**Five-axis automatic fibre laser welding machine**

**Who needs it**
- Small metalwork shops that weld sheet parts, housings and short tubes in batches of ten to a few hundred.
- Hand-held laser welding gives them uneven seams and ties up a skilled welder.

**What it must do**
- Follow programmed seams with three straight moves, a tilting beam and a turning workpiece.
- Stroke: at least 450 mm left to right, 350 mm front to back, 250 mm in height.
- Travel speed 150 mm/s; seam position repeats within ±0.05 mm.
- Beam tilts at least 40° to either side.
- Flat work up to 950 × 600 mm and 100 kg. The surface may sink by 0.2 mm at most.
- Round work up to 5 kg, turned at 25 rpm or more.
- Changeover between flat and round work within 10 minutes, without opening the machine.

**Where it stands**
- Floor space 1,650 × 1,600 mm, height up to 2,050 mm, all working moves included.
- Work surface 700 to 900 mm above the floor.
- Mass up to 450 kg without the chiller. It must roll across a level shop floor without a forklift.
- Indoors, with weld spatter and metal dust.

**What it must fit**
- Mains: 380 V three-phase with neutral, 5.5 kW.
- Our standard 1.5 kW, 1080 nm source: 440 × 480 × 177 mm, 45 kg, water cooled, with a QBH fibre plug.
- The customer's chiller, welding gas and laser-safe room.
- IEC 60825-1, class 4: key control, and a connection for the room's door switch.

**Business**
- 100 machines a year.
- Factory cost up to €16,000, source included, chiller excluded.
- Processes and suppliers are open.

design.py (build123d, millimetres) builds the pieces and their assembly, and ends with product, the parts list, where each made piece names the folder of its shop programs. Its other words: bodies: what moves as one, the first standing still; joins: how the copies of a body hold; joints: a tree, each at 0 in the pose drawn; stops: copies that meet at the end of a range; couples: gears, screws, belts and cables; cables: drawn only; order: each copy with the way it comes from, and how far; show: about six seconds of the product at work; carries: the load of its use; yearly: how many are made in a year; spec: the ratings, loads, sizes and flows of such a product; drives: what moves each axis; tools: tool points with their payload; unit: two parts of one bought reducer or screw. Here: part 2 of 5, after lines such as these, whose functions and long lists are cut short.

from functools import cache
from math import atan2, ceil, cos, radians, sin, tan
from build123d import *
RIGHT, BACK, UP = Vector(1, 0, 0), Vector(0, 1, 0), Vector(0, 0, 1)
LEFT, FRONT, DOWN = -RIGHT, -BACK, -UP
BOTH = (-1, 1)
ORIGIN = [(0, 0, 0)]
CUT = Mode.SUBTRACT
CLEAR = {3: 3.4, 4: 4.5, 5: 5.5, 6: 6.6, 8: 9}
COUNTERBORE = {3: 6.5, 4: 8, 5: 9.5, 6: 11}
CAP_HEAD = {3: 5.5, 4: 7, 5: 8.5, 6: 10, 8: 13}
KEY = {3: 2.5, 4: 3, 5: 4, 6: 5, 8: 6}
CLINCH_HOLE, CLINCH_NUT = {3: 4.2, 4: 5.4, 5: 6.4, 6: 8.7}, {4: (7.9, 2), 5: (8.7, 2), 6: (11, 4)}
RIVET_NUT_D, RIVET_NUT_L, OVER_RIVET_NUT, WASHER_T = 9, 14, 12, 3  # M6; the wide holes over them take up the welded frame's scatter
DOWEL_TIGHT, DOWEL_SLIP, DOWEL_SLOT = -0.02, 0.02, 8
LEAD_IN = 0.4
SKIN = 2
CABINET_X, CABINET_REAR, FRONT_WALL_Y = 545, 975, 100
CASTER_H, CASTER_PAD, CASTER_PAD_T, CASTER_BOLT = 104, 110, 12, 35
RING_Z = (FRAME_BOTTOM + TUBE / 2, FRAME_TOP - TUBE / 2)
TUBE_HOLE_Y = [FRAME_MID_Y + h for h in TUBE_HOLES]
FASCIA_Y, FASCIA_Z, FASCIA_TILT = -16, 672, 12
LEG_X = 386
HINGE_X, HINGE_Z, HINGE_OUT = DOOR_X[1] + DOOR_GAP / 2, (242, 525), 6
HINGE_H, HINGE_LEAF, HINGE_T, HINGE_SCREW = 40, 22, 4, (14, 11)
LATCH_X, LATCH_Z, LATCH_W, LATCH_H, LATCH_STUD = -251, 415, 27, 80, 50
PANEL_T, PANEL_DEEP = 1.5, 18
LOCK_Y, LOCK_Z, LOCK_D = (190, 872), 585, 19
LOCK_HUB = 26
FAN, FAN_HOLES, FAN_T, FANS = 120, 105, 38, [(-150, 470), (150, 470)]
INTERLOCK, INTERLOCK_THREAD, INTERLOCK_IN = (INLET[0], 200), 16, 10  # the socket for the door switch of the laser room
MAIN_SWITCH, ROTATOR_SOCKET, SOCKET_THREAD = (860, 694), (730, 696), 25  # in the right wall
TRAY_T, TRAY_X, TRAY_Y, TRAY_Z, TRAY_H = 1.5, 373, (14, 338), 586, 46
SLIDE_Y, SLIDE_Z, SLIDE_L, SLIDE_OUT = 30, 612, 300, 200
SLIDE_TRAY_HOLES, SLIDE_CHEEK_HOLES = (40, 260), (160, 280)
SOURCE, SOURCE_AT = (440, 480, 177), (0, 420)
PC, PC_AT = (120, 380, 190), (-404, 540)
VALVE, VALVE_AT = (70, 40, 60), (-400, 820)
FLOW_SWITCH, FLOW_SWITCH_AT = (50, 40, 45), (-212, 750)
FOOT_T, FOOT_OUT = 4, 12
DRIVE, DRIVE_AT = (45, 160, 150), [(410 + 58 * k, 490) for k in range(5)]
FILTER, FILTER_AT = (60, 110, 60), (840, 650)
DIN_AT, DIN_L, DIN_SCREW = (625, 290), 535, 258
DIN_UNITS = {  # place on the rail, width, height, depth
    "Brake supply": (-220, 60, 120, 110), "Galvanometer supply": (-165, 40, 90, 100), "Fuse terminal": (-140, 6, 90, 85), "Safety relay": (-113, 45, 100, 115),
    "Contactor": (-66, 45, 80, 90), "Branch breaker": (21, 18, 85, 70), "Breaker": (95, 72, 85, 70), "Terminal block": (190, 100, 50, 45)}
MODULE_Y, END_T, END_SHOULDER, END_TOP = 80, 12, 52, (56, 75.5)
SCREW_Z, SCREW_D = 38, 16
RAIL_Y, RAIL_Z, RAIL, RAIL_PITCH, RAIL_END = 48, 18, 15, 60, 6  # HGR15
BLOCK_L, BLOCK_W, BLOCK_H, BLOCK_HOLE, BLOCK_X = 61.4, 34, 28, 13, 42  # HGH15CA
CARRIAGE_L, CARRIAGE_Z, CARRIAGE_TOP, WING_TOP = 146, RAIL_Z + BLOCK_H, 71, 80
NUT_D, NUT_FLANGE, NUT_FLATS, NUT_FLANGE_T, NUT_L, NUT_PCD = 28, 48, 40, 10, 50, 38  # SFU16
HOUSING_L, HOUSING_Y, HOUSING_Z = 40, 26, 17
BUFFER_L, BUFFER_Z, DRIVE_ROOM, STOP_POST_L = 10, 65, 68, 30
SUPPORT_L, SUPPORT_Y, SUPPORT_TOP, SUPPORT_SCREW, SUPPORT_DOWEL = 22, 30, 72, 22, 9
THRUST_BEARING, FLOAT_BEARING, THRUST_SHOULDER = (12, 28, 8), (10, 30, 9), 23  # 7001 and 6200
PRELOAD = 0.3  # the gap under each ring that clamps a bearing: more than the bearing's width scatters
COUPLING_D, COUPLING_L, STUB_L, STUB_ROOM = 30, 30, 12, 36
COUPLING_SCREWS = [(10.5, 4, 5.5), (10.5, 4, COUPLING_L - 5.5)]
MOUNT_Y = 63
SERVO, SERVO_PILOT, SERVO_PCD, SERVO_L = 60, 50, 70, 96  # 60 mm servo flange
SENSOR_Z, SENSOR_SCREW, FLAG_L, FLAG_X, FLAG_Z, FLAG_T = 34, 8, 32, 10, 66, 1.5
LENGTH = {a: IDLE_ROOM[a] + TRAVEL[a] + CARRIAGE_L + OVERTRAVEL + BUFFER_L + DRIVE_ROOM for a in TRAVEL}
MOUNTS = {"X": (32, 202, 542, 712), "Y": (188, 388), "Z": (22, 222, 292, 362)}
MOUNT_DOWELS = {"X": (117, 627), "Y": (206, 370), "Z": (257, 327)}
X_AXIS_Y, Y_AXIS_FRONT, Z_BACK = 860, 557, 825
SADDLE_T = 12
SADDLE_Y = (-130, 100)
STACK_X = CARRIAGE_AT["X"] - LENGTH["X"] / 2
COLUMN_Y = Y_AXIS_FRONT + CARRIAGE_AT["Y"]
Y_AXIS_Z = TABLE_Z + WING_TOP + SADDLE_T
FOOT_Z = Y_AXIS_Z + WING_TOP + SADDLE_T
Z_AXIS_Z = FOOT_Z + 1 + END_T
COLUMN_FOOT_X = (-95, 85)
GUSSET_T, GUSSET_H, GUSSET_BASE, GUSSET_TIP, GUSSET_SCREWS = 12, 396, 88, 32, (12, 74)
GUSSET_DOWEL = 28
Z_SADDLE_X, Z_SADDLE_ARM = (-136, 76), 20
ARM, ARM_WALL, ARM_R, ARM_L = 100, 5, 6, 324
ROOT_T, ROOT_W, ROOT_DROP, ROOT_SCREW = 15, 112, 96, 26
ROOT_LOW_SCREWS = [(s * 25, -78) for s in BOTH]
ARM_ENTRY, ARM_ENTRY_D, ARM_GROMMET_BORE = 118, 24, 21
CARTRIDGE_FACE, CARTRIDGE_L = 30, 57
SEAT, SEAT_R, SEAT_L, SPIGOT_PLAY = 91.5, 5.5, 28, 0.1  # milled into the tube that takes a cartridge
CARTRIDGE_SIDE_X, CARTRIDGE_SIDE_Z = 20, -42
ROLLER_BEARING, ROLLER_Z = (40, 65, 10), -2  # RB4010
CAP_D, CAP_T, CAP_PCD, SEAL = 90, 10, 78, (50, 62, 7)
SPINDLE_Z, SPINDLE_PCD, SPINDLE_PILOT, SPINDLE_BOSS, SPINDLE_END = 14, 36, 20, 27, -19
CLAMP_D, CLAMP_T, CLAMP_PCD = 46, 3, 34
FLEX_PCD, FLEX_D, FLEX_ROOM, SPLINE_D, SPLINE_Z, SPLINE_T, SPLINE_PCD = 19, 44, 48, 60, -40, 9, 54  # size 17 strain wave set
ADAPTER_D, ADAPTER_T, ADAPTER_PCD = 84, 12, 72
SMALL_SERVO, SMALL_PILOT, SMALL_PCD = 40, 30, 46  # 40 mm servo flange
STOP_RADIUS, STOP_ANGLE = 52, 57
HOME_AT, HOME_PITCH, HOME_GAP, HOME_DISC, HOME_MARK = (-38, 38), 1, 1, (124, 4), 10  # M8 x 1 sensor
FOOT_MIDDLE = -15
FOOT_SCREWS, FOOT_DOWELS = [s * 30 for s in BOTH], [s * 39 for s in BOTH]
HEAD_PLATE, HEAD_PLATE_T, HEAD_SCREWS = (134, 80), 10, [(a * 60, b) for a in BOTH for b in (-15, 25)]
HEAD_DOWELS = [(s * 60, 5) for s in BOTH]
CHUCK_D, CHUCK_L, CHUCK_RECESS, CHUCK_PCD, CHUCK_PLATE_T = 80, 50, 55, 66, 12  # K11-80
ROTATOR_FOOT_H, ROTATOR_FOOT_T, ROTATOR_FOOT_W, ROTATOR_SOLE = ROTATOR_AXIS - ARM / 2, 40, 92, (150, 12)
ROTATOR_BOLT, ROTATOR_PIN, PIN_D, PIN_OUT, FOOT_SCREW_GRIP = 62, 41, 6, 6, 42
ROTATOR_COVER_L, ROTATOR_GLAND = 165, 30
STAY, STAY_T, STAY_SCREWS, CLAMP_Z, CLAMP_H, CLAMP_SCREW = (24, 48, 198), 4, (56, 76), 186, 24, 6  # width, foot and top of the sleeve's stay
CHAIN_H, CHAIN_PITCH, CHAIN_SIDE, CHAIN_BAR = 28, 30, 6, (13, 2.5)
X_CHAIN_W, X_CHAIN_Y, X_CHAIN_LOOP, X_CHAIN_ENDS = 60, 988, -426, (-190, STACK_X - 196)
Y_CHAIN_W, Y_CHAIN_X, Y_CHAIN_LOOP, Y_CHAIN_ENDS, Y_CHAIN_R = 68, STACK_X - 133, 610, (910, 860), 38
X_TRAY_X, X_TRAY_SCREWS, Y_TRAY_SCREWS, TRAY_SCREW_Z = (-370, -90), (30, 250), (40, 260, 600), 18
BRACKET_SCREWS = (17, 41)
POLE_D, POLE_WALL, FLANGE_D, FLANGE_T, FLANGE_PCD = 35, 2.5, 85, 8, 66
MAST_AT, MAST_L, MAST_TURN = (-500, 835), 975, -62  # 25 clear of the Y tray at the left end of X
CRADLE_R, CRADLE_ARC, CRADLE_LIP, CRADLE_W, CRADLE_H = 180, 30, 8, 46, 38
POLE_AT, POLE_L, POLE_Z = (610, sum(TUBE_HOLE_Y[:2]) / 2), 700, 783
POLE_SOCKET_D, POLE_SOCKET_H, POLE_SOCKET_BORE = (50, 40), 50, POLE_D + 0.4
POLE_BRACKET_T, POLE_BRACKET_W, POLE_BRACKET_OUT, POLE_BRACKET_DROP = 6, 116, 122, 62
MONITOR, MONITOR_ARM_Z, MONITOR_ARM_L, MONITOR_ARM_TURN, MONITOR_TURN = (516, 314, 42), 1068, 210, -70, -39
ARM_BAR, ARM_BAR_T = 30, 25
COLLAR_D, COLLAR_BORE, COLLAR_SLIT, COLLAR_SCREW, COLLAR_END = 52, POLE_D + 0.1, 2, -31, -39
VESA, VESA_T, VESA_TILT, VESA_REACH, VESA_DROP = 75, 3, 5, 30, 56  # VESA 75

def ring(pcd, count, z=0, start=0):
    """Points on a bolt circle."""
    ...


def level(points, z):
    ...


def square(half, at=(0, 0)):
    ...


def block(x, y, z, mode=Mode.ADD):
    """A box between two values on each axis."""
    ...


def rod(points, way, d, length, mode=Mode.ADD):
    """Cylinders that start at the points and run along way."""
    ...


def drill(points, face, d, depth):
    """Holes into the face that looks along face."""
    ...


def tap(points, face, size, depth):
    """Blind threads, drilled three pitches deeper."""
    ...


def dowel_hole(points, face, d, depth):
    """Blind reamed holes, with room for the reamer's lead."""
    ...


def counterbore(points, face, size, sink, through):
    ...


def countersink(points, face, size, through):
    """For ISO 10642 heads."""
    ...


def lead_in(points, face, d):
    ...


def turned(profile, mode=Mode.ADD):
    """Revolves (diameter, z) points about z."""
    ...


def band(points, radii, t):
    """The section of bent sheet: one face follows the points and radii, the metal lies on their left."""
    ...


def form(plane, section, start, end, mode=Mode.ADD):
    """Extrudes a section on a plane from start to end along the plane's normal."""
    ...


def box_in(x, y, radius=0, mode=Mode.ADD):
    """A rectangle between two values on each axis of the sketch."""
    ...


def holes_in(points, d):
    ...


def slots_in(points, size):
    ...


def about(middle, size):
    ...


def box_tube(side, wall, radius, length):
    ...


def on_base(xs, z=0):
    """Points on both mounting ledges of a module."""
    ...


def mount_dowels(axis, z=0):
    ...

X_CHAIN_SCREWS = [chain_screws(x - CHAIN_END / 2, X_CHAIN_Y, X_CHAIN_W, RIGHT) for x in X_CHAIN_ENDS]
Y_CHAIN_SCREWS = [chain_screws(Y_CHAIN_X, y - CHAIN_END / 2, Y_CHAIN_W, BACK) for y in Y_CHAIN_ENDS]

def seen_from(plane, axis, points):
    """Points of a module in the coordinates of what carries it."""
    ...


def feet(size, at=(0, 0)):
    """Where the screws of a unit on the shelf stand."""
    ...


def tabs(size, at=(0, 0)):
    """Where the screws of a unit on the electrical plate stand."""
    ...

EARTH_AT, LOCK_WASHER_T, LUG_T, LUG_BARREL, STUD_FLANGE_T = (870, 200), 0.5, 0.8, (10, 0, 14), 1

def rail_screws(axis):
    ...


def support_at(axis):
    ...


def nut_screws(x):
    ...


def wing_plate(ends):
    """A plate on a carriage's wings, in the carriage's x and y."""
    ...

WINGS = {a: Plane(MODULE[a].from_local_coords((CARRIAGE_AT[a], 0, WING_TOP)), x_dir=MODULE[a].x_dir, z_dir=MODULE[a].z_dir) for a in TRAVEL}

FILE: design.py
def make_x_saddle():
    with BuildPart() as saddle:
        wing_plate((about(0, CARRIAGE_L), SADDLE_Y))
        drill(seen_from(WINGS["X"], "Y", on_base(MOUNTS["Y"])), UP, 6, SADDLE_T)
        drill(seen_from(WINGS["X"], "Y", mount_dowels("Y")), UP, 5 + DOWEL_TIGHT, SADDLE_T)
    return saddle.part


GUSSET_FEET = [(Z_BACK - COLUMN_Y + x, s * MOUNT_Y) for x in GUSSET_SCREWS for s in BOTH]
GUSSET_DOWELS = [(Z_BACK - COLUMN_Y + GUSSET_DOWEL, s * MOUNT_Y) for s in BOTH]


def make_column_foot():
    with BuildPart() as foot:
        wing_plate((COLUMN_FOOT_X, (-MODULE_Y, MODULE_Y)))
        counterbore(level(GUSSET_FEET, 0), DOWN, 5, 5.5, SADDLE_T)
        drill(level(GUSSET_DOWELS, SADDLE_T), UP, 5 + DOWEL_TIGHT, SADDLE_T)
        drill([(Z_BACK - SCREW_Z - COLUMN_Y, 0, SADDLE_T)], UP, STUB_ROOM, SADDLE_T)  # for the stub of the Z screw
        tap([(x, MODULE_Y, SADDLE_T / 2) for x in BRACKET_SCREWS], BACK, 4, 9)
    return foot.part


def make_column_gusset():
    """x backward from the Z base, y up from the column foot."""
    lift, middle = Z_AXIS_Z - FOOT_Z, GUSSET_T / 2
    with BuildPart() as gusset:
        with BuildSketch():
            Polygon((0, 0), (GUSSET_BASE, 0), (GUSSET_BASE, 20), (GUSSET_TIP, GUSSET_H), (0, GUSSET_H), align=None)
        extrude(amount=GUSSET_T)
        with BuildSketch() as windows:
            Polygon((22, 28), (68, 28), (57, 105), (22, 105), align=None)
            Polygon((22, 215), (40, 215), (34, 300), (22, 300), align=None)
            fillet(windows.vertices(), 5.5)
            with Locations((34, 158)):
                Circle(5.5)
        extrude(amount=GUSSET_T, mode=CUT)
        tap([(x, 0, middle) for x in GUSSET_SCREWS], FRONT, 5, 12)
        dowel_hole([(GUSSET_DOWEL, 0, middle)], FRONT, 5 + DOWEL_SLIP, 9)
        tap([(0, lift + z, middle) for z in MOUNTS["Z"]], LEFT, 6, 11)
        dowel_hole([(0, lift + z, middle) for z in MOUNT_DOWELS["Z"]], LEFT, 5 + DOWEL_TIGHT, 9)
    return gusset.part


ARM_ROOT = Plane(WINGS["Z"].from_local_coords((Z_SADDLE_ARM, 0, SADDLE_T)), x_dir=RIGHT, z_dir=FRONT)
ROOT_DOWELS = [(s * ROOT_SCREW, 0) for s in BOTH]


def under_root(points, z):
    return [WINGS["Z"].to_local_coords(ARM_ROOT.from_local_coords((x, y, z))) for x, y in points]


def make_z_saddle():
    with BuildPart() as saddle:
        wing_plate((Z_SADDLE_X, (-MODULE_Y, MODULE_Y)))
        counterbore(under_root(square(ROOT_SCREW), -SADDLE_T), DOWN, 6, 6.5, SADDLE_T)
        drill(under_root(ROOT_LOW_SCREWS, 0), UP, 6, SADDLE_T)
        drill(under_root(ROOT_DOWELS, 0), UP, 5 + DOWEL_TIGHT, SADDLE_T)
    return saddle.part


def make_arm_root():
    with BuildPart() as root:
        with BuildSketch():
            box_in(about(0, ROOT_W), (-ROOT_DROP, ROOT_W / 2), 4)
        extrude(amount=ROOT_T)
        drill(level(square(ROOT_SCREW), ROOT_T), UP, 6, ROOT_T)
        drill(level(ROOT_DOWELS, ROOT_T), UP, 5 + DOWEL_SLIP, ROOT_T)
        counterbore(level(ROOT_LOW_SCREWS, ROOT_T), UP, 6, 4, ROOT_T)
    return root.part


def side_screws(out, z):
    """For each side of a cartridge, its way and the points of its two screws."""
    return [(way, [way * out + UP.cross(way) * s * CARTRIDGE_SIDE_X + UP * z for s in BOTH]) for way in (RIGHT, BACK, LEFT, FRONT)]


def cartridge_tube(length):
    box_tube(ARM, ARM_WALL, ARM_R, length)
    with BuildSketch(Plane.XY.offset(length)) as seat:
        RectangleRounded(SEAT, SEAT, SEAT_R)
    extrude(seat.sketch, -SEAT_L, mode=CUT)
    for way, points in side_screws(ARM / 2, length + CARTRIDGE_FACE + CARTRIDGE_SIDE_Z):
        countersink(points, way, 5, ARM_WALL)


def make_arm_tube():
    with BuildPart() as tube:
        cartridge_tube(ARM_L)
        drill([(0, -ARM / 2, ARM_ENTRY)], FRONT, ARM_ENTRY_D, ARM_WALL)
    return tube.part


# ================================================================ rotary cartridges
STOP_PINS = [(s * STOP_RADIUS * sin(radians(STOP_ANGLE)), -STOP_RADIUS * cos(radians(STOP_ANGLE)), 0) for s in BOTH]
SPINDLE_DOWEL = ring(SPINDLE_PCD, 1, start=30)[0][:2]


def make_rotary_housing():
    inside, bearing = SEAT - SPIGOT_PLAY, ROLLER_Z - ROLLER_BEARING[2]
    with BuildPart() as housing:
        with BuildSketch():
            RectangleRounded(ARM, ARM, ARM_R)
        extrude(amount=-CARTRIDGE_FACE)
        with BuildSketch():
            RectangleRounded(inside, inside, SEAT_R + 0.5)
        extrude(amount=-CARTRIDGE_L)
        chamfer(housing.edges().group_by(Axis.Z)[0], LEAD_IN)
        face, back = [(0, 0, 0)], [(0, 0, -CARTRIDGE_L)]
        drill(face, UP, ROLLER_BEARING[1], -bearing)
        drill(face, UP, SPLINE_D, SPLINE_T - SPLINE_Z)
        drill(face, UP, FLEX_ROOM, CARTRIDGE_L)
        lead_in(face, UP, ROLLER_BEARING[1])
        lead_in(back, DOWN, FLEX_ROOM)
        tap(ring(CAP_PCD, 6), UP, 4, 9)
        drill(ring(SPLINE_PCD, 12, -CARTRIDGE_L, 15), DOWN, 3, CARTRIDGE_L + SPLINE_Z - SPLINE_T)
        tap(ring(ADAPTER_PCD, 4, -CARTRIDGE_L, 45), DOWN, 4, 10)
        dowel_hole(STOP_PINS, UP, 6 + DOWEL_TIGHT, 12)
        drill([(*HOME_AT, -CARTRIDGE_L)], DOWN, 8 - HOME_PITCH, CARTRIDGE_L)
        drill([(*HOME_AT, 0)], UP, 8, 20)
        for way, points in side_screws(inside / 2, CARTRIDGE_SIDE_Z):
            tap(points, way, 5, 9)
        tap([(x, -ARM / 2, FOOT_MIDDLE) for x in FOOT_SCREWS], FRONT, 6, 10)
        dowel_hole([(x, -ARM / 2, FOOT_MIDDLE) for x in FOOT_DOWELS], FRONT, 5 + DOWEL_SLIP, 9)
    return housing.part


JOURNAL_D, JOURNAL_Z = ROLLER_BEARING[0] + 0.01, ROLLER_Z - ROLLER_BEARING[2] + PRELOAD  # m5


def spindle_profile(stock=0):
    """stock lies on the bearing's seat and the seal's track, which are ground."""
    seat, track, c = JOURNAL_D + 2 * stock, SEAL[0] + 2 * stock, LEAD_IN
    return [(0, SPINDLE_END - 3), (10 - 2 * c - 0.02, SPINDLE_END - 3), (9.98, SPINDLE_END - 3 + c), (9.98, SPINDLE_END), (SPINDLE_BOSS, SPINDLE_END), (SPINDLE_BOSS, JOURNAL_Z),
            (JOURNAL_D - 2 * c, JOURNAL_Z), (seat, JOURNAL_Z + c + stock), (seat, ROLLER_Z), (track, ROLLER_Z), (track, SPINDLE_Z - 1 - stock), (SEAL[0] - 2, SPINDLE_Z),
            (SPINDLE_PILOT - 0.03, SPINDLE_Z), (SPINDLE_PILOT - 0.03, SPINDLE_Z + 3 - c), (SPINDLE_PILOT - 0.03 - 2 * c, SPINDLE_Z + 3), (0, SPINDLE_Z + 3)]


def make_spindle():
    with BuildPart() as spindle:
        turned(spindle_profile())
        tap(ring(SPINDLE_PCD, 6, SPINDLE_Z), UP, 5, 10)
        dowel_hole([(*SPINDLE_DOWEL, SPINDLE_Z)], UP, 4 + DOWEL_TIGHT, 7)
        tap(ring(FLEX_PCD, 6, SPINDLE_END), DOWN, 5, 9)
        tap(ring(CLAMP_PCD, 6, JOURNAL_Z, 30), DOWN, 3, 7)
    return spindle.part


def make_clamp_ring():
    """Holds the inner ring of the crossed roller bearing."""
    with BuildPart() as clamp:
        with BuildSketch():
            Circle(CLAMP_D / 2)
            holes_in([(0, 0)], SPINDLE_BOSS + 0.4)
        extrude(amount=CLAMP_T)
        drill(ring(CLAMP_PCD, 6, CLAMP_T, 30), UP, CLEAR[3], CLAMP_T)
    return clamp.part


def cap_profile():
    spigot, c, seat = ROLLER_BEARING[1] - 0.04, LEAD_IN, CAP_T - SEAL[2]
    return [(57, ROLLER_Z), (spigot - 2 * c, ROLLER_Z), (spigot, ROLLER_Z + c), (spigot, PRELOAD), (CAP_D, PRELOAD), (CAP_D, CAP_T - 1), (CAP_D - 2, CAP_T),
            (SEAL[1] + 2 * c, CAP_T), (SEAL[1], CAP_T - c), (SEAL[1], seat), (57, seat)]


def make_seal_cap():
    with BuildPart() as cap:
        turned(cap_profile())
        counterbore(ring(CAP_PCD, 6, CAP_T), UP, 4, 4.5, CAP_T)
    return cap.part


def adapter_profile():
    spigot, c = FLEX_ROOM - 0.04, LEAD_IN
    return [(SMALL_PILOT + 2 * c, -ADAPTER_T), (ADAPTER_D, -ADAPTER_T), (ADAPTER_D, 0), (spigot, 0), (spigot, 1.5 - c), (spigot - 2 * c, 1.5),
            (SMALL_PILOT, 1.5), (SMALL_PILOT, c - ADAPTER_T)]


def make_motor_adapter():
    with BuildPart() as adapter:
        turned(adapter_profile())
        drill(ring(ADAPTER_PCD, 4, 0, 45), UP, CLEAR[4], ADAPTER_T)
        tap(ring(SMALL_PCD, 4, -ADAPTER_T, 45), DOWN, 4, 8.2)
    return adapter.part


def spindle_holes(t):
    """Screws and dowel of a plate on the spindle."""
    counterbore(ring(SPINDLE_PCD, 6, t), UP, 5, t - 4, t)
    drill([(*SPINDLE_DOWEL, t)], UP, 4 + DOWEL_SLIP, t)


def make_head_plate():
    with BuildPart() as plate:
        with BuildSketch() as outline:
            RectangleRounded(*HEAD_PLATE, 5)
            with Locations((0, -STOP_RADIUS / 2 - 3)):
                RectangleRounded(24, STOP_RADIUS + 10, 8)
            fillet([v for v in outline.vertices() if abs(v.X) < 13 and abs(v.Y + HEAD_PLATE[1] / 2) < 1e-6], 7)
        extrude(amount=HEAD_PLATE_T)
        drill([(0, 0, HEAD_PLATE_T)], UP, SPINDLE_PILOT, HEAD_PLATE_T)
        spindle_holes(HEAD_PLATE_T)
        drill([(0, -STOP_RADIUS, HEAD_PLATE_T)], UP, 6 + DOWEL_TIGHT, HEAD_PLATE_T)
        drill(level(HEAD_SCREWS, HEAD_PLATE_T), UP, CLEAR[5], HEAD_PLATE_T)
        drill(level(HEAD_DOWELS, HEAD_PLATE_T), UP, 4 + DOWEL_TIGHT, HEAD_PLATE_T)
    return plate.part


def make_sleeve_stay():
    """Stands behind the sleeve and carries its clamp, so that the fibre's plug and the hoses take no pull; y is up from the B axis."""
    with BuildPart() as stay:
        with BuildSketch():
            box_in(about(0, STAY[0]), STAY[1:], 4)
            holes_in([(0, z) for z in STAY_SCREWS], CLEAR[4])
            holes_in([(0, CLAMP_Z + s * CLAMP_SCREW) for s in BOTH], CLEAR[4])
        extrude(amount=STAY_T)
    return stay.part


def chuck_plate_profile():
    spigot, c, t = CHUCK_RECESS - 0.03, LEAD_IN, CHUCK_PLATE_T
    return [(SPINDLE_PILOT + 2 * c, 0), (HOME_DISC[0], 0), HOME_DISC, (CHUCK_D, HOME_DISC[1]), (CHUCK_D, t), (spigot, t), (spigot, t + 3 - c), (spigot - 2 * c, t + 3),
            (SPINDLE_PILOT, t + 3), (SPINDLE_PILOT, c)]


def make_chuck_plate():
    """Its rim runs over the home sensor, which finds the one hole in it."""
    with BuildPart() as plate:
        turned(chuck_plate_profile())
        spindle_holes(CHUCK_PLATE_T + 3)
        drill(ring(CHUCK_PCD, 3, CHUCK_PLATE_T, 30), UP, 6, CHUCK_PLATE_T)
        drill([(*HOME_AT, 0)], DOWN, HOME_MARK, HOME_DISC[1])
    return plate.part


def make_rotator_foot():
    """x across the chuck's axis, y up from the sole. A round and a diamond pin put it back on the table in line with X."""
    (wide, sole), high = ROTATOR_SOLE, ROTATOR_FOOT_H
    with BuildPart() as foot:
        with BuildSketch() as outline:
            box_in(about(0, wide), (0, sole))
            box_in(about(0, ROTATOR_FOOT_W), (0, high))
            fillet([v for v in outline.vertices() if abs(v.X) < wide / 2 and abs(v.Y - sole) < 1e-6], 8.5)
        extrude(amount=ROTATOR_FOOT_T / 2, both=True)
        counterbore([(x, 0, 0) for x in FOOT_SCREWS], FRONT, 6, high - FOOT_SCREW_GRIP, high)
        dowel_hole([(x, high, 0) for x in FOOT_DOWELS], BACK, 5 + DOWEL_TIGHT, 9)
        drill([(s * ROTATOR_BOLT, 0, 0) for s in BOTH], FRONT, CLEAR[6], sole)
        dowel_hole([(s * ROTATOR_PIN, 0, 0) for s in BOTH], FRONT, PIN_D + DOWEL_TIGHT, 20 - PIN_OUT + 1)
    return foot.part


def make_rotator_cover():
    with BuildPart() as cover:
        cartridge_tube(ROTATOR_COVER_L)
        drill([(0, -ARM / 2, ROTATOR_GLAND)], FRONT, 16.5, ARM_WALL)
    return cover.part


# ================================================================ chain trays, mast and monitor pole
def make_x_tray():
    """In the table's x and y, from the table's top."""
    wall, edge = X_AXIS_Y + MODULE_Y, X_CHAIN_Y + X_CHAIN_W / 2 + 5
    with BuildPart() as tray:
        form(Plane.YZ, band([(wall, 25), (wall, 0), (edge, 0), (edge, 16)], [2 * SKIN] * 2, SKIN), *X_TRAY_X)
        drill([(x - LENGTH["X"] / 2, wall, TRAY_SCREW_Z) for x in X_TRAY_SCREWS], FRONT, CLEAR[4], SKIN)
        over_table, behind_table = X_CHAIN_SCREWS[0]
        drill([over_table], DOWN, CLEAR[4], SKIN)
        drill([behind_table], DOWN, CLINCH_HOLE[4], SKIN)
    return tray.part


def make_y_tray():
    """In the table's x and y, from the underside of the Y base. Its tongue tows the X chain."""
    wall, edge = STACK_X - MODULE_Y, Y_CHAIN_X - Y_CHAIN_W / 2
    front, rear, tongue = Y_AXIS_FRONT + 8, Y_AXIS_FRONT + LENGTH["Y"] - 8, about(X_CHAIN_Y, X_CHAIN_W + 6)
    with BuildPart() as tray:
        with BuildSketch():
            Polygon((wall - 4, front), (wall - 4, rear), (wall - 58, rear), (wall - 58, tongue[1] + 40), (edge, tongue[1]), (X_CHAIN_ENDS[1] - 24, tongue[1]),
                    (X_CHAIN_ENDS[1] - 24, tongue[0]), (edge, tongue[0]), (edge, front), align=None)
        extrude(amount=SKIN, dir=UP)
        drill(X_CHAIN_SCREWS[1] + Y_CHAIN_SCREWS[0], DOWN, CLINCH_HOLE[4], SKIN)
        form(Plane.XZ, band([(wall - 5, 0), (wall, 0), (wall, 25)], [2 * SKIN], SKIN), -rear, -front)
        drill([(wall, Y_AXIS_FRONT + y, TRAY_SCREW_Z) for y in Y_TRAY_SCREWS], RIGHT, CLEAR[4], SKIN)
    return tray.part


Y_CHAIN_TOP = Y_AXIS_Z + SKIN + CHAIN_H + 2 * Y_CHAIN_R


def make_chain_bracket():
    """Tows the Y chain from the column foot; in the table's x and y, from the foot's top."""
    wall, top = STACK_X - MODULE_Y, Y_CHAIN_TOP - FOOT_Z + SKIN
    with BuildPart() as bracket:
        form(Plane.XZ, band([(wall, -SADDLE_T), (wall, top), (Y_CHAIN_X - Y_CHAIN_W / 2, top)], [2 * SKIN], SKIN), -COLUMN_Y - BRACKET_SCREWS[1] - 8, 20 - Y_CHAIN_ENDS[1])
        drill([(wall, COLUMN_Y + y, -SADDLE_T / 2) for y in BRACKET_SCREWS], RIGHT, CLEAR[4], SKIN)
        drill([p + UP * top for p in Y_CHAIN_SCREWS[1]], UP, CLINCH_HOLE[4], SKIN)
    return bracket.part


def pole(length):
    with BuildPart() as tube:
        with BuildSketch():
            Circle(POLE_D / 2)
            Circle(POLE_D / 2 - POLE_WALL, mode=CUT)
        extrude(amount=length)
    return tube.part


def make_mast():
    return pole(MAST_L)


def make_monitor_pole():
    return pole(POLE_L)


def make_pole_flange():
    with BuildPart() as flange:
        with BuildSketch():
            Circle(FLANGE_D / 2)
            holes_in([(0, 0)], 12)  # vent
            holes_in(ring(FLANGE_PCD, 4, start=45), CLEAR[6])
        extrude(amount=FLANGE_T)
    return flange.part


def pole_socket_profile():
    c = LEAD_IN
    return [(POLE_SOCKET_BORE, 0), (POLE_SOCKET_D[0], 0), (POLE_SOCKET_D[0], 10), (POLE_SOCKET_D[1], POLE_SOCKET_H), (POLE_SOCKET_BORE + 2 * c, POLE_SOCKET_H), (POLE_SOCKET_BORE, POLE_SOCKET_H - c)]


def make_pole_socket():
    """The cone at the foot of the monitor pole."""
    with BuildPart() as collar:
        turned(pole_socket_profile())
    return collar.part


def make_pole_cap():
    with BuildPart() as cap:
        rod([(0, 0, 0)], UP, POLE_D, FLANGE_T)
        drill([(0, 0, FLANGE_T)], UP, 8, FLANGE_T)
    return cap.part


def cradle_line():
    """The underside of the arch that the sleeve slides over; it stands on the mast's rim."""
    arc = radians(CRADLE_ARC)
    top, leg = CRADLE_R / cos(arc) - (CRADLE_R**2 - (POLE_D / 2) ** 2) ** 0.5, CRADLE_R * tan(arc) + CRADLE_LIP
    return [(s * leg * cos(arc), top - abs(s) * leg * sin(arc)) for s in (-1, 0, 1)], [CRADLE_R]


def make_sleeve_cradle():
    with BuildPart() as cradle:
        form(Plane.XZ, band(*cradle_line(), SKIN), -CRADLE_W / 2, CRADLE_W / 2)
    return cradle.part


def make_cradle_side():
    with BuildPart() as side:
        with BuildSketch():
            add(band(*cradle_line(), CRADLE_H))
            slots_in([(0, CRADLE_H - 10)], (16, 4))
        extrude(amount=SKIN, dir=UP)
    return side.part


def make_pole_bracket():
    """x out from the cabinet's wall, z = 0 under the pole's flange."""
    t = POLE_BRACKET_T
    with BuildPart() as bracket:
        form(Plane.XZ, band([(POLE_BRACKET_OUT, 0), (0, 0), (0, -POLE_BRACKET_DROP)], [2 * t], t), -POLE_BRACKET_W / 2, POLE_BRACKET_W / 2)
        drill([(0, y - POLE_AT[1], RING_Z[1] - POLE_Z) for y in TUBE_HOLE_Y[:2]], LEFT, CLEAR[6], t)
        drill([Vector(POLE_AT[0] - CABINET_X, 0) + p for p in ring(FLANGE_PCD, 4, start=45)], UP, 6, t)
    return bracket.part


def make_pole_rib():
    t = POLE_BRACKET_T
    with BuildPart() as rib:
        with BuildSketch():
            Polygon((t, -2.4 * t), (t, 6 - POLE_BRACKET_DROP), (2.4 * t, 6 - POLE_BRACKET_DROP), (POLE_BRACKET_OUT - 12, -2.4 * t), (POLE_BRACKET_OUT - 12, -t), (2.4 * t, -t), align=None)
        extrude(amount=t, dir=UP)
    return rib.part


def make_monitor_arm():
    """A slit collar on the pole, and a bar out to the monitor's pivot."""
    with BuildPart() as arm:
        with BuildSketch() as outline:
            Circle(COLLAR_D / 2)
            with Locations((MONITOR_ARM_L / 2, 0)):
                SlotCenterToCenter(MONITOR_ARM_L, ARM_BAR)
            box_in((COLLAR_END, 0), about(0, ARM_BAR))
            fillet([v for v in outline.vertices() if abs(v.X) < COLLAR_D / 2 and abs(abs(v.Y) - ARM_BAR / 2) < 1e-6], 9)
            holes_in([(0, 0)], COLLAR_BORE)
            box_in((COLLAR_END, 0), about(0, COLLAR_SLIT), mode=CUT)
        extrude(amount=ARM_BAR_T)
        drill([(MONITOR_ARM_L, 0, ARM_BAR_T)], UP, 8, ARM_BAR_T)
        drill([(COLLAR_SCREW, ARM_BAR / 2, ARM_BAR_T / 2)], BACK, CLEAR[6], ARM_BAR / 2)
        drill([(COLLAR_SCREW, 0, ARM_BAR_T / 2)], BACK, 6, ARM_BAR / 2)
    return arm.part


VESA_FACE = Plane((0, -VESA_REACH, VESA_T), x_dir=RIGHT, z_dir=(0, -cos(radians(VESA_TILT)), -sin(radians(VESA_TILT))))
VESA_FACE = VESA_FACE.shift_origin(VESA_FACE.from_local_coords((0, -VESA_DROP, 0)))


def make_monitor_bracket():
    """The tab lies on z = 0 round its pivot screw."""
    corner, low = VESA_FACE.from_local_coords((0, VESA_DROP, 0)), VESA_FACE.from_local_coords((0, -VESA / 2 - 10, 0))
    with BuildPart() as bracket:
        form(Plane.YZ, band([(16, VESA_T), (corner.Y, corner.Z), (low.Y, low.Z)], [2 * VESA_T], VESA_T), -VESA / 2 - 10, VESA / 2 + 10)
        drill([(0, 0, VESA_T)], UP, CLEAR[8], VESA_T)
        drill([VESA_FACE.from_local_coords(p) for p in square(VESA / 2)], VESA_FACE.z_dir, CLEAR[4], VESA_T)
    return bracket.part


# ================================================================ bought pieces
def socket(z, size, depth):
    with BuildSketch(Plane.XY.offset(z)) as hexagon:
        RegularPolygon(size / 2, 6, major_radius=False)
    extrude(hexagon.sketch, -depth, mode=CUT)


def shank(size, length):
    return [(0, -length), (size - 1, -length), (size, 0.5 - length)]


def make_cap_screw(size, length):
    head = CAP_HEAD[size]
    with BuildPart() as screw:
        turned([*shank(size, length), (size, 0), (head, 0), (head, 0.9 * size), (0.9 * head, size), (0, size)])
        socket(size, KEY[size], 0.55 * size)
    return screw.part


def make_button_screw(size, length):
    head, key = {3: (5.7, 2), 4: (7.6, 2.5), 5: (9.5, 3), 6: (10.5, 4)}[size]
    with BuildPart() as screw:
        turned([*shank(size, length), (size, 0), (head, 0), (head, 0.08 * size), (0.9 * head, 0.22 * size), (0.5 * head, 0.55 * size), (0, 0.55 * size)])
        socket(0.55 * size, key, 0.35 * size)
    return screw.part


def make_sunk_screw(size, length):
    with BuildPart() as screw:
        turned([*shank(size, length), (size, -0.62 * size), (2.24 * size, 0), (0, 0)])
        socket(0, {4: 2.5, 5: 3, 8: 5}[size], 0.44 * size)
    return screw.part


def make_set_screw(size, length):
    with BuildPart() as screw:
        turned([*shank(size, length), (size, 0), (0, 0)])
        socket(0, size / 2, size / 2)
    return screw.part


def make_nut(size, flats, high):
    with BuildPart() as nut:
        with BuildSketch():
            RegularPolygon(flats / 2, 6, major_radius=False)
            Circle(size / 2, mode=CUT)
        extrude(amount=high)
    return nut.part


def make_dowel(d, length):
    with BuildPart() as pin:
        turned([(0, 0), (0.8 * d, 0), (d, 0.1 * d), (d, length - 0.1 * d), (0.8 * d, length), (0, length)])
    return pin.part


def make_diamond_pin():
    """A dowel whose free end is relieved on two sides, so that it only locates across x."""
    with BuildPart() as pin:
        add(make_dowel(PIN_D, 20))
        for s in BOTH:
            block((s * PIN_D / 3, s * PIN_D), (-PIN_D, PIN_D), (0, PIN_OUT), CUT)
    return pin.part


def make_ring(bore, outside, start, end):
    with BuildPart() as part:
        turned([(bore, start), (outside, start), (outside, end), (bore, end)])
    return part.part


def make_clinch_nut(size):
    body, high = CLINCH_NUT[size]
    with BuildPart() as nut:
        turned([(size, -0.9), (CLINCH_HOLE[size], -0.9), (CLINCH_HOLE[size], 0), (body, 0), (body, high), (size, high)])
    return nut.part


def make_rivet_nut():
    with BuildPart() as nut:
        turned([(6, -RIVET_NUT_L), (RIVET_NUT_D, -RIVET_NUT_L), (RIVET_NUT_D, 0), (10, 0), (10, 0.5), (6, 0.5)])
    return nut.part


def make_earth_stud():
    with BuildPart() as stud:
        turned([(0, 0), (10, 0), (10, STUD_FLANGE_T), (4, STUD_FLANGE_T), (4, STUD_FLANGE_T + 8), (0, STUD_FLANGE_T + 8)])
    return stud.part


def make_stop_post():
    """Brings the lower buffer of Z up to the carriage."""
    with BuildPart() as post:
        with BuildSketch():
            RegularPolygon(4, 6, major_radius=False)
        extrude(amount=STOP_POST_L)
        rod(ORIGIN, DOWN, 4, 6)
        drill([(0, 0, STOP_POST_L)], UP, 4, 10)
    return post.part


def make_earth_lug():
    with BuildPart() as lug:
        with BuildSketch():
            with Locations((LUG_BARREL[0] / 2, 0)):
                SlotCenterToCenter(LUG_BARREL[0], 8)
            holes_in([(0, 0)], 4.3)
        extrude(amount=LUG_T)
        rod([LUG_BARREL], DOWN, 6, LUG_BARREL[2] - LUG_T)
        drill([LUG_BARREL], UP, 4, 8)
    return lug.part


def make_e_clip():
    with BuildPart() as clip:
        with BuildSketch():
            Circle(8)
            holes_in([(0, 0)], 8)
            box_in((0, 8), (-3.4, 3.4), mode=CUT)
        extrude(amount=1)
    return clip.part

def make_race(bearing, outer):
    bore, outside, width = bearing
    d = bore + 0.32 * (outside - bore) + 0.1 * outer if outside < 60 else (bore + outside) / 2 + 0.1 * outer
    face = [(d, 0), (d, 0.3 * width), (d + 2, 0.4 * width), (d + 2, 0.6 * width), (d, 0.7 * width), (d, width)]
    seat = outside if outer else bore
    with BuildPart() as race:
        turned([*face, (seat, width), (seat, 0)])
    return race.part


CASTER_AXLE, CASTER_WHEEL = (-52, 31.5 - CASTER_H), (63, 30)


def make_caster():
    with BuildPart() as caster:
        with BuildSketch():
            RectangleRounded(90, 90, 8)
            holes_in(square(CASTER_BOLT), CLEAR[8])
        extrude(amount=-5)
        turned([(0, -5), (82, -5), (82, -30), (76, -36), (76, -84), (0, -84)])
        with BuildSketch(Plane.YZ):
            with Locations(CASTER_AXLE):
                Circle(15)
            box_in((-48, 0), (-80, -22))
            make_hull()
        extrude(amount=28, both=True)
        rod([(-CASTER_WHEEL[1] / 2 - 2, *CASTER_AXLE)], RIGHT, CASTER_WHEEL[0] + 6, CASTER_WHEEL[1] + 4, CUT)
        rod([(-28, *CASTER_AXLE)], RIGHT, 10, 56)
        block((-45, 45), (-14, 24), (-58, -36), CUT)
        drill([(0, 10, -84)], DOWN, 12, 26)
    return caster.part


def make_caster_wheel():
    d, width = CASTER_WHEEL
    with BuildPart() as wheel:
        rod([(-width / 2, *CASTER_AXLE)], RIGHT, d, width)
        fillet(wheel.edges().filter_by(GeomType.CIRCLE), 4)
        rod([(-width / 2, *CASTER_AXLE)], RIGHT, 10, width, CUT)
    return wheel.part


def make_caster_jack():
    """The levelling wheel with its spindle and pad, wound up."""
    with BuildPart() as jack:
        with BuildSketch(Plane.XY.offset(-56)):
            with Locations((0, 6)):
                SlotOverall(70, 32)
        extrude(amount=12)
        rod([(0, 10, -56)], DOWN, 12, 30)
        rod([(0, 10, -86)], DOWN, 48, 10)
    return jack.part


def make_grommet(hole, bore, wall):
    with BuildPart() as grommet:
        out = hole + 4
        turned([(bore, -2), (out, -2), (out, 0), (hole, 0), (hole, wall), (out, wall), (out, wall + 2), (bore, wall + 2)])
    return grommet.part


def make_gland(size, bore):
    """A cable gland or hose union with a thread of 1.5 mm pitch."""
    with BuildPart() as gland:
        with BuildSketch():
            RegularPolygon(size / 2 + 2.5, 6, major_radius=False)
        extrude(amount=6)
        turned([(0, -12), (size, -12), (size, 6), (size + 2, 6), (size + 2, 20), (bore + 4, 26), (0, 26)])
        drill([(0, 0, 26)], UP, bore, 38)
    return gland.part


SOCKET_OUT, SOCKET_IN = 20, 24


def make_rotator_socket():
    """Keyed M23 panel socket; z = 0 is the wall's face."""
    with BuildPart() as socket:
        turned([(0, -SOCKET_IN), (20, -SOCKET_IN), (20, -12), (SOCKET_THREAD, -12), (SOCKET_THREAD, 0), (32, 0), (32, 4), (23, 4), (23, SOCKET_OUT), (19, SOCKET_OUT), (19, 8), (0, 8)])
        block((8, 10), (-1, 1), (8, SOCKET_OUT))
    return socket.part


PLUG_L = 75


def make_rotator_plug():
    """Its coupling nut screws onto the socket, and its gland grips the lead."""
    with BuildPart() as plug:
        turned([(0, 8), (18.8, 8), (18.8, SOCKET_OUT), (23, SOCKET_OUT), (23, 10), (28, 10), (28, 32), (25, 34), (25, 60), (20, 62), (20, PLUG_L), (0, PLUG_L)])
        block((7.8, 10), (-1.2, 1.2), (8, SOCKET_OUT), CUT)
    return plug.part


def make_interlock_socket():
    """M12 panel socket, A-coded, IEC 61076-2-101."""
    with BuildPart() as socket:
        with BuildSketch():
            RegularPolygon(9.5, 6, major_radius=False)
        extrude(amount=4)
        turned([(0, -INTERLOCK_IN), (INTERLOCK_THREAD, -INTERLOCK_IN), (INTERLOCK_THREAD, 4), (15, 4), (15, 13), (12, 13), (12, 5), (8, 5), (8, 12), (0, 12)])
        block((3, 4), (-0.8, 0.8), (5, 12), CUT)
    return socket.part


def make_control(high=9):
    """Bezel, M22 neck and contact block of a panel control."""
    with BuildPart() as control:
        turned([(0, -48), (20, -48), (20, -14), (22, -14), (22, 0), (29, 0), (29, high - 2), (26, high), (22, high), (22, 3), (0, 3)])
    return control.part


def make_button_cap():
    with BuildPart() as cap:
        turned([(0, 3), (21.6, 3), (21.6, 9), (18, 10), (0, 10)])
    return cap.part


def make_key_switch():
    with BuildPart() as switch:
        add(make_control())
        rod([(0, 0, 3)], UP, 18, 8)
        block((-1, 1), (-4, 4), (11, 18))
        rod([(-1, 0, 27)], RIGHT, 22, 2)
        rod([(-1, 0, 32)], RIGHT, 5, 2, CUT)
        with Locations(Pos(0, -2, 32) * Rot(X=FASCIA_TILT)):  # the spare key hangs plumb on its ring
            with Locations((0, -8)):
                Torus(8, 0.8)
            with Locations((0, -24)):
                Cylinder(9, 2)
            with Locations((0, -41)):
                Box(7, 20, 2)
    return switch.part


def make_mushroom():
    with BuildPart() as knob:
        turned([(0, 3), (21.6, 3), (21.6, 18), (40, 20), (40, 27), (34, 31), (0, 33)])
    return knob.part


def make_main_switch():
    with BuildPart() as switch:
        add(make_control())
        rod([(0, 0, 3)], UP, 22, 9)
        block((-4, 4), (-17, 17), (12, 28))
    return switch.part


SWITCH_BLOCK, SWITCH_DEEP = (76, 60), 74


def make_main_switch_block():
    """The four poles, clipped on from inside."""
    with BuildPart() as poles:
        block(about(0, SWITCH_BLOCK[0]), about(0, SWITCH_BLOCK[1]), (-SWITCH_DEEP, -14))
        drill([(0, 0, -14)], UP, 20, 34)
    return poles.part


def make_hinge_leaf(side):
    """side 1 is fixed and carries the pin; x across, y along the pin, z out of the door."""
    half, middle, axis = HINGE_H / 2, HINGE_H / 5, lambda y: [(0, y, HINGE_OUT)]
    with BuildPart() as leaf:
        block((side * 1.2, side * HINGE_LEAF), (-half, half), (0, HINGE_T))
        rod(axis(-half), BACK, 11.6, HINGE_H)
        if side > 0:
            rod(axis(-middle - 0.1), BACK, 13.6, 2 * middle + 0.2, CUT)
            rod(axis(-half), BACK, 5, HINGE_H)
        else:
            rod(axis(-half) + axis(middle), BACK, 13.6, half - middle, CUT)
            rod(axis(-half), BACK, 5.1, HINGE_H, CUT)
        countersink([(side * HINGE_SCREW[0], s * HINGE_SCREW[1], HINGE_T) for s in BOTH], UP, 4, HINGE_T)
    return leaf.part


CAM_Y, CAM_Z = -20, -14


def make_door_latch():
    """z = 0 is the door's face."""
    with BuildPart() as latch:
        with BuildSketch():
            RectangleRounded(LATCH_W, LATCH_H, 2)
        extrude(amount=3)
        block(about(0, LATCH_W - 4), about(0, LATCH_H - 4), (-SKIN, 0))
        block(about(0, LATCH_W - 6), (-4, 34), (2, 3), CUT)
        block(about(0, 15), (-24, -9), (1, 3), CUT)
        rod([(0, 22, 2)], UP, 14, 1.5)  # the key's cylinder
        block((-1, 1), about(22, 8), (0, 3.5), CUT)
        with BuildSketch(Plane.XY.offset(-SKIN)):
            RectangleRounded(32, 2 * LATCH_STUD + 14, 4)
            holes_in([(0, s * LATCH_STUD) for s in BOTH], CLEAR[4])
        extrude(amount=-3)
        block((-12, 12), (-34, 34), (CAM_Z, -5))
        block((-12, 10), (CAM_Y + 7, CAM_Y + 10), (CAM_Z - 3, CAM_Z))
        block((7, 10), (CAM_Y - 12, CAM_Y + 10), (CAM_Z - 3, CAM_Z))
        drill([(0, CAM_Y, CAM_Z)], DOWN, 8.1, 8)
        drill([(0, CAM_Y, CAM_Z + 4)], DOWN, 12.2, 4)
    return latch.part


def make_latch_button():
    with BuildPart() as button:
        block(about(0, 15), (-24, -9), (1, 4))
    return button.part


def make_latch_cam():
    with BuildPart() as cam:
        rod([(0, CAM_Y, CAM_Z - 3)], UP, 13.9, 2.95)
        block((-60, 0), about(CAM_Y, 14), (CAM_Z - 3, CAM_Z - 0.05))
        block((-60, -53), about(CAM_Y, 14), (CAM_Z - 1, -SKIN))
        rod([(0, CAM_Y, CAM_Z - 1)], UP, 8, 8)
        rod([(0, CAM_Y, CAM_Z + 4.05)], UP, 12, 3.9)
    return cam.part


def make_panel_lock():
    """z = 0 is the door's face."""
    with BuildPart() as lock:
        turned([(0, -25), (LOCK_D, -25), (LOCK_D, 0), (28, 0), (28, 2), (24, 4), (0, 4)])
        block((-1.5, 1.5), (-6, 6), (-4, 4), CUT)
    return lock.part


def make_lock_key():
    with BuildPart() as key:
        block((-1.4, 1.4), (-4, 4), (-4, 14))
        rod([(-1.4, 0, 24)], RIGHT, 24, 2.8)
        rod([(-1.4, 0, 30)], RIGHT, 5, 2.8, CUT)
    return key.part


def make_lock_cam():
    wall = -PANEL_DEEP - SKIN
    with BuildPart() as cam:
        rod([(0, 0, -PANEL_T)], DOWN, LOCK_HUB, -wall + 3 - PANEL_T)
        block((-9, 9), (0, 45), (wall - 3, wall))
        drill(ORIGIN, UP, LOCK_D, 25)
    return cam.part


SLIDE_W = LEG_X - TRAY_X


def make_slide_channel():
    """Fixed member of a drawer slide: x from the tray to the cheek."""
    with BuildPart() as channel:
        block((3, SLIDE_W), (0, SLIDE_L), (-17.5, 17.5))
        block((5, 9), (0, SLIDE_L - 4), (-14, 14), CUT)
        block((3, 5), (0, SLIDE_L - 4), (-10, 10), CUT)
        block((9, 11), (10, SLIDE_OUT + 30), (6, 12), CUT)
        drill([(SLIDE_W, y, 0) for y in SLIDE_CHEEK_HOLES], RIGHT, 4, 4)
    return channel.part


def make_slide_runner():
    with BuildPart() as runner:
        block((0, 6), (0, SLIDE_L - 4), (-9.8, 9.8))
        block((5.1, 8.9), (0, SLIDE_L - 4), (-13.9, 13.9))
        block((8, 10.8), (SLIDE_OUT + 10, SLIDE_OUT + 28), (6.2, 11.8))
        drill([(0, y, 0) for y in SLIDE_TRAY_HOLES], LEFT, 4, 7)
    return runner.part


def make_keyboard():
    with BuildPart() as keyboard:
        with BuildSketch():
            RectangleRounded(440, 135, 8)
        extrude(amount=14)
        with BuildSketch(Plane.XY.offset(14)):
            with GridLocations(0, 20, 1, 6):
                Rectangle(415, 16)
        extrude(amount=6)
    return keyboard.part


def make_fan():
    with BuildPart() as fan:
        with BuildSketch():
            RectangleRounded(FAN, FAN, 6)
            holes_in([(0, 0)], FAN - 4)
            Circle(24)
            with PolarLocations(40, 7):
                Rectangle(42, 9)
        extrude(amount=FAN_T)
        drill(level(square(FAN_HOLES / 2), 0), DOWN, 4, 12)
    return fan.part


def shelf_unit(size):
    """A case with a flange along each side."""
    block(about(0, size[0]), about(0, size[1]), (0, size[2]))
    block(about(0, size[0] + 4 * FOOT_OUT), about(0, size[1]), (0, FOOT_T))
    drill(level(feet(size), FOOT_T), UP, 7, FOOT_T)


SOURCE_PORTS = {"fibre": (150, 130), "water in": (-140, 50), "water out": (-80, 50), "control": (190, 130), "mains": (90, 50)}


def make_laser_source():
    front, rear = about(0, SOURCE[1])
    with BuildPart() as source:
        shelf_unit(SOURCE)
        for s in BOTH:
            block(about(s * 195, 10), (front - 25, front), (35, SOURCE[2] - 35))
            block(about(s * 195, 10), (front - 15, front), (45, SOURCE[2] - 45), CUT)
        rod([(x, rear, z) for x, z in SOURCE_PORTS.values()], BACK, 24, 15)
    return source.part


def make_computer():
    with BuildPart() as pc:
        shelf_unit(PC)
        for k in range(8):
            block(about(-56 + 16 * k, 6), about(0, PC[1] - 60), (PC[2] - 8, PC[2]), CUT)
    return pc.part


def make_gas_valve():
    with BuildPart() as valve:
        shelf_unit(VALVE)
        rod([(-17, 0, VALVE[2])], UP, 30, 45)
        block((3, 33), (-12, 12), (VALVE[2], VALVE[2] + 32))
        drill([(s * 17, VALVE[1] / 2, 30) for s in BOTH], BACK, 8, 12)
    return valve.part


def make_flow_switch():
    with BuildPart() as switch:
        shelf_unit(FLOW_SWITCH)
        rod([(0, 0, FLOW_SWITCH[2])], UP, 18, 20)
        drill([(s * 13, FLOW_SWITCH[1] / 2, 28) for s in BOTH], BACK, 6, 12)
    return switch.part


def make_pedal():
    with BuildPart() as pedal:
        with BuildSketch(Plane.YZ):
            Polygon((-50, 0), (50, 0), (50, 55), (10, 55), (0, 40), (-50, 28), align=None)
        extrude(amount=40, both=True)
    return pedal.part


def plate_unit(size):
    """A case with a tab above and below."""
    block(about(0, size[0]), about(0, size[1]), (0, size[2]))
    block(about(0, size[0]), about(0, size[1] + 30), (0, FOOT_T))
    drill(level(tabs(size), FOOT_T), UP, CLEAR[4], FOOT_T)


DRIVE_PORTS = {"mains": (-10, 50), "motor": (-10, -45), "encoder": (11, -45), "sensor": (-10, 2), "torque off": (11, 2), "bus": (11, 50)}


def make_servo_drive():
    with BuildPart() as drive:
        plate_unit(DRIVE)
        for x, y in DRIVE_PORTS.values():
            block(about(x, 14), about(y, 34), (DRIVE[2] - 14, DRIVE[2]), CUT)
    return drive.part


def make_mains_filter():
    with BuildPart() as unit:
        plate_unit(FILTER)
    return unit.part


def make_din_rail():
    """35 x 7.5 top-hat rail."""
    with BuildPart() as rail:
        block(about(0, DIN_L), (-13.5, 13.5), (0, 7.5))
        block(about(0, DIN_L), (-17.5, 17.5), (6.5, 7.5))
        block(about(0, DIN_L), (-12.5, 12.5), (1, 7.5), CUT)
        drill([(s * DIN_SCREW, 0, 1) for s in BOTH], UP, CLEAR[4], 1)
    return rail.part


def make_din_unit(name):
    """Two sprung hooks catch behind the rail's lips."""
    width, high, deep = DIN_UNITS[name][1:]
    with BuildPart() as unit:
        block(about(0, width), about(0, high), (7.5, 0.7 * deep))
        block(about(0, width), about(0, 0.55 * high), (7.5, deep))
        for s in BOTH:
            block(about(0, width), (s * 16.5, s * 20.5), (7.5, 20), CUT)
            hook = [(17.6, 20), (17.6, 6.5), (16.9, 6.5), (16.9, 6), (17.6, 4), (18.8, 4), (18.8, 20)]
            form(Plane.YZ, Face(Wire.make_polygon([(s * y, z) for y, z in hook])), *about(0, min(width, 16)))
    return unit.part


def rail_section(play=0):
    """HGR15, with the grooves of its ball rows."""
    half = [(RAIL / 2 + play, 0), (RAIL / 2 + play, 6), (RAIL / 2 - 2 + play, 8), (RAIL / 2 - 2 + play, 9.5), (RAIL / 2 + play, 11.5), (RAIL / 2 + play, RAIL + play)]
    with BuildSketch() as section:
        Polygon(*half, *[(-y, z) for y, z in reversed(half)], align=None)
    return section.sketch


def make_rail(axis):
    with BuildPart() as rail:
        form(Plane.YZ, rail_section(), RAIL_END, LENGTH[axis] - RAIL_END)
        drill([(x, 0, RAIL) for x in rail_screws(axis)], UP, 7.5, 5.3)
        drill([(x, 0, RAIL) for x in rail_screws(axis)], UP, CLEAR[4], RAIL)
    return rail.part


def make_rail_block():
    with BuildPart() as slider:
        block(about(0, 39.4), about(0, BLOCK_W), (4.3, BLOCK_H))
        block(about(0, BLOCK_L), about(0, BLOCK_W - 1), (4.5, BLOCK_H - 1))
        form(Plane.YZ, rail_section(0.03), -BLOCK_L, BLOCK_L, CUT)
        drill(level(square(BLOCK_HOLE), BLOCK_H), UP, 4, 5.5)
    return slider.part


def make_ball_screw(axis):
    """From the idle plate's inner face along z, with its machined ends."""
    seat, support, stub = FLOAT_BEARING[2] - END_T, support_at(axis) + SUPPORT_L, -END_T - STUB_L
    shoulder = support + PRELOAD - 2 * THRUST_BEARING[2]
    with BuildPart() as screw:
        turned([(0, stub), (9, stub), (10, stub + 0.5), (10, -END_T - 1.05), (8, -END_T - 1.05), (8, -END_T), (10.01, -END_T), (10.01, seat), (SCREW_D, seat),
                (SCREW_D, shoulder), (12, shoulder), (12, support + 13), (10, support + 13), (10, LENGTH[axis] - 20), (0, LENGTH[axis] - 20)])
    return screw.part


def make_ball_nut():
    start = -HOUSING_L / 2 - NUT_FLANGE_T
    with BuildPart() as nut:
        rod([(start, 0, SCREW_Z)], RIGHT, NUT_FLANGE, NUT_FLANGE_T)
        block((start, start + NUT_L), about(0, NUT_FLANGE), about(SCREW_Z, NUT_FLATS), Mode.INTERSECT)
        rod([(start, 0, SCREW_Z)], RIGHT, NUT_D - 0.03, NUT_L)
        drill([(start, 0, SCREW_Z)], LEFT, SCREW_D + 0.06, NUT_L)
        drill(nut_screws(start), LEFT, CLEAR[5], NUT_FLANGE_T)
    return nut.part


def make_lock_nut():
    with BuildPart() as nut:
        turned([(12, 0), (16.5, 0), (16.5, 5), (19, 5), (19, 12), (12, 12)])
        for s in BOTH:
            block((s * 8.5, s * 10), (-10, 10), (5, 12), CUT)
    return nut.part


def make_coupling():
    with BuildPart() as coupling:
        d = COUPLING_D
        turned([(10, 0), (d, 0), (d, 11), (d - 6, 11), (d - 6, 15), (d, 15), (d, COUPLING_L), (14, COUPLING_L), (14, 13), (10, 13)])
        for x, y, z in COUPLING_SCREWS:
            block((0, d), (-0.6, 0.6), about(z, 11), CUT)
        drill(COUPLING_SCREWS, FRONT, COUNTERBORE[3], d)
        drill(COUPLING_SCREWS, BACK, CLEAR[3], COUPLING_SCREWS[0][1])
        drill(COUPLING_SCREWS, BACK, 3, d)
    return coupling.part


def make_buffer():
    with BuildPart() as buffer:
        turned([(0, -6), (4, -6), (4, 0), (10, 0), (10, BUFFER_L - 1), (8, BUFFER_L), (0, BUFFER_L)])
    return buffer.part


def make_limit_sensor():
    with BuildPart() as sensor:
        block((-14, 14), (0, 7), (-6, 9.5))
        drill([(s * SENSOR_SCREW, 7, 0) for s in BOTH], BACK, CLEAR[3], 7)
    return sensor.part


HOME_L = 30
HOME_BACK = SPINDLE_Z - HOME_GAP - HOME_L


def make_home_sensor():
    with BuildPart() as sensor:
        rod([(0, 0, HOME_BACK)], UP, 8, HOME_L)
    return sensor.part


# frame, pilot, bolt circle, hole, flange, shaft, shaft length, and the lengths of stator, brake and encoder
SERVOS = {"table": (SERVO, SERVO_PILOT, SERVO_PCD, CLEAR[5], 7, 14, 30, SERVO_L - 20, 0, 20), "lift": (SERVO, SERVO_PILOT, SERVO_PCD, CLEAR[5], 7, 14, 30, SERVO_L - 36, 16, 20),
          "tilt": (SMALL_SERVO, SMALL_PILOT, SMALL_PCD, CLEAR[4], 5, 8, 25, 62, 30, 20), "chuck": (SMALL_SERVO, SMALL_PILOT, SMALL_PCD, CLEAR[4], 5, 8, 25, 62, 0, 20)}


def servo_case(kind, start, end):
    """A length of the case, whose corners are fluted for the flange's screws."""
    frame, pilot, pcd, hole = SERVOS[kind][:4]
    with BuildSketch(Plane.XY.offset(-start)) as section:
        Rectangle(frame, frame)
        with Locations(*ring(pcd, 4, start=45)):
            Circle(0.85 * hole, mode=CUT)
        with Locations(*ring(pcd + 2 * hole, 4, start=45)):
            Rectangle(2.2 * hole, 2.2 * hole, mode=CUT)
    extrude(section.sketch, start - end)


def servo_plug(kind, z):
    frame = SERVOS[kind][0]
    block((frame / 2, frame / 2 + 10), (-8, 8), about(z, 14))


def make_servo_stator(kind):
    frame, pilot, pcd, hole, flange, shaft, out, stator = SERVOS[kind][:8]
    with BuildPart() as case:
        with BuildSketch():
            RectangleRounded(frame, frame, 4)
            holes_in(ring(pcd, 4, start=45), hole)
        extrude(amount=-flange)
        rod(ORIGIN, UP, pilot - 0.02, 2.5 if frame < SERVO else 3)
        servo_case(kind, flange, stator)
        servo_plug(kind, 12 - stator)
        drill([(0, 0, 3)], UP, shaft + 0.06, stator + 3)
        drill([(0, 0, -11.9)], UP, 0.55 * frame + 0.8, stator - 19.8)
    return case.part


def make_servo_brake(kind):
    shaft, out, stator, brake = SERVOS[kind][5:9]
    with BuildPart() as case:
        servo_case(kind, stator, stator + brake)
        servo_plug(kind, -stator - brake / 2)
        drill([(0, 0, -stator)], UP, shaft + 0.2, brake)
    return case.part


def make_servo_encoder(kind):
    frame, (shaft, out, stator, brake, encoder) = SERVOS[kind][0], SERVOS[kind][5:]
    with BuildPart() as cap:
        servo_case(kind, stator + brake, stator + brake + encoder)
        servo_plug(kind, -stator - brake - encoder / 2)
        drill([(0, 0, -stator - brake)], UP, 0.6 * frame, encoder - 4)
    return cap.part


def make_servo_rotor(kind):
    """Shaft, magnets and encoder disc."""
    frame, (shaft, out, stator, brake, encoder) = SERVOS[kind][0], SERVOS[kind][5:]
    with BuildPart() as rotor:
        rod([(0, 0, out)], DOWN, shaft, out + stator + brake + 8)
        rod([(0, 0, -12)], DOWN, 0.55 * frame, stator - 20)
        rod([(0, 0, -stator - brake - 6)], DOWN, 0.5 * frame, 2)
        if frame < SERVO:
            block((shaft / 2 - 0.5, shaft), (-shaft, shaft), (6, out), CUT)
    return rotor.part


GENERATOR_SCREW_Z = SPLINE_Z - SPLINE_T - 1.6


def make_flexspline():
    bottom, mouth = SPINDLE_END - 3, SPLINE_Z - SPLINE_T + 1
    with BuildPart() as cup:
        turned([(10, SPINDLE_END), (SPINDLE_BOSS + 1, SPINDLE_END), (SPINDLE_BOSS + 1, bottom), (FLEX_D, bottom), (FLEX_D, mouth), (FLEX_D - 1.2, mouth),
                (FLEX_D - 1.2, bottom - 0.6), (SPINDLE_BOSS + 1, bottom - 0.6), (SPINDLE_BOSS + 1, SPINDLE_END - 5), (10, SPINDLE_END - 5)])
        drill(ring(FLEX_PCD, 6, SPINDLE_END), UP, CLEAR[5], 5)
    return cup.part


def make_circular_spline():
    with BuildPart() as spline:
        rod([(0, 0, SPLINE_Z)], DOWN, SPLINE_D - 0.02, SPLINE_T)
        drill([(0, 0, SPLINE_Z)], UP, FLEX_D + 0.2, SPLINE_T)
        drill(ring(SPLINE_PCD, 12, SPLINE_Z, 15), UP, CLEAR[3], SPLINE_T)
    return spline.part


def make_wave_generator():
    with BuildPart() as generator:
        rod([(0, 0, SPLINE_Z - 1)], DOWN, FLEX_D - 1.4, SPLINE_T - 2)
        rod([(0, 0, SPLINE_Z - 1)], DOWN, 18, 16)
        drill([(0, 0, SPLINE_Z - 1)], UP, 8.01, 16)
        drill([(9, 0, GENERATOR_SCREW_Z)], RIGHT, 3, 9)
    return generator.part


def make_lip_seal():
    """Its rubber case is 0.2 over its seat, and its lip 0.4 under the spindle."""
    bore, outside, width = SEAL[0] - 0.4, SEAL[1] + 0.2, SEAL[2]
    with BuildPart() as seal:
        turned([(outside, 0), (outside, width), (bore + 1, width), (bore, width - 2), (bore, width - 4), (bore + 3, width - 4), (bore + 3, width - 2), (outside - 3, width - 2), (outside - 3, 0)])
    return seal.part


def make_chuck():
    with BuildPart() as chuck:
        turned([(CHUCK_RECESS, 0), (CHUCK_D, 0), (CHUCK_D, CHUCK_L - 1), (CHUCK_D - 2, CHUCK_L), (16, CHUCK_L), (16, 3.5), (CHUCK_RECESS, 3.5)])
        with BuildSketch(Plane.XY.offset(CHUCK_L - 1)):
            with PolarLocations(22, 3, start_angle=90):
                Rectangle(32, 11)
        extrude(amount=8)
        with BuildSketch(Plane.XY.offset(CHUCK_L + 7)):
            with PolarLocations(15, 3, start_angle=90):
                Rectangle(18, 11)
        extrude(amount=7)
        counterbore(ring(CHUCK_PCD, 3, CHUCK_L, 30), UP, 6, 10, CHUCK_L)
    return chuck.part
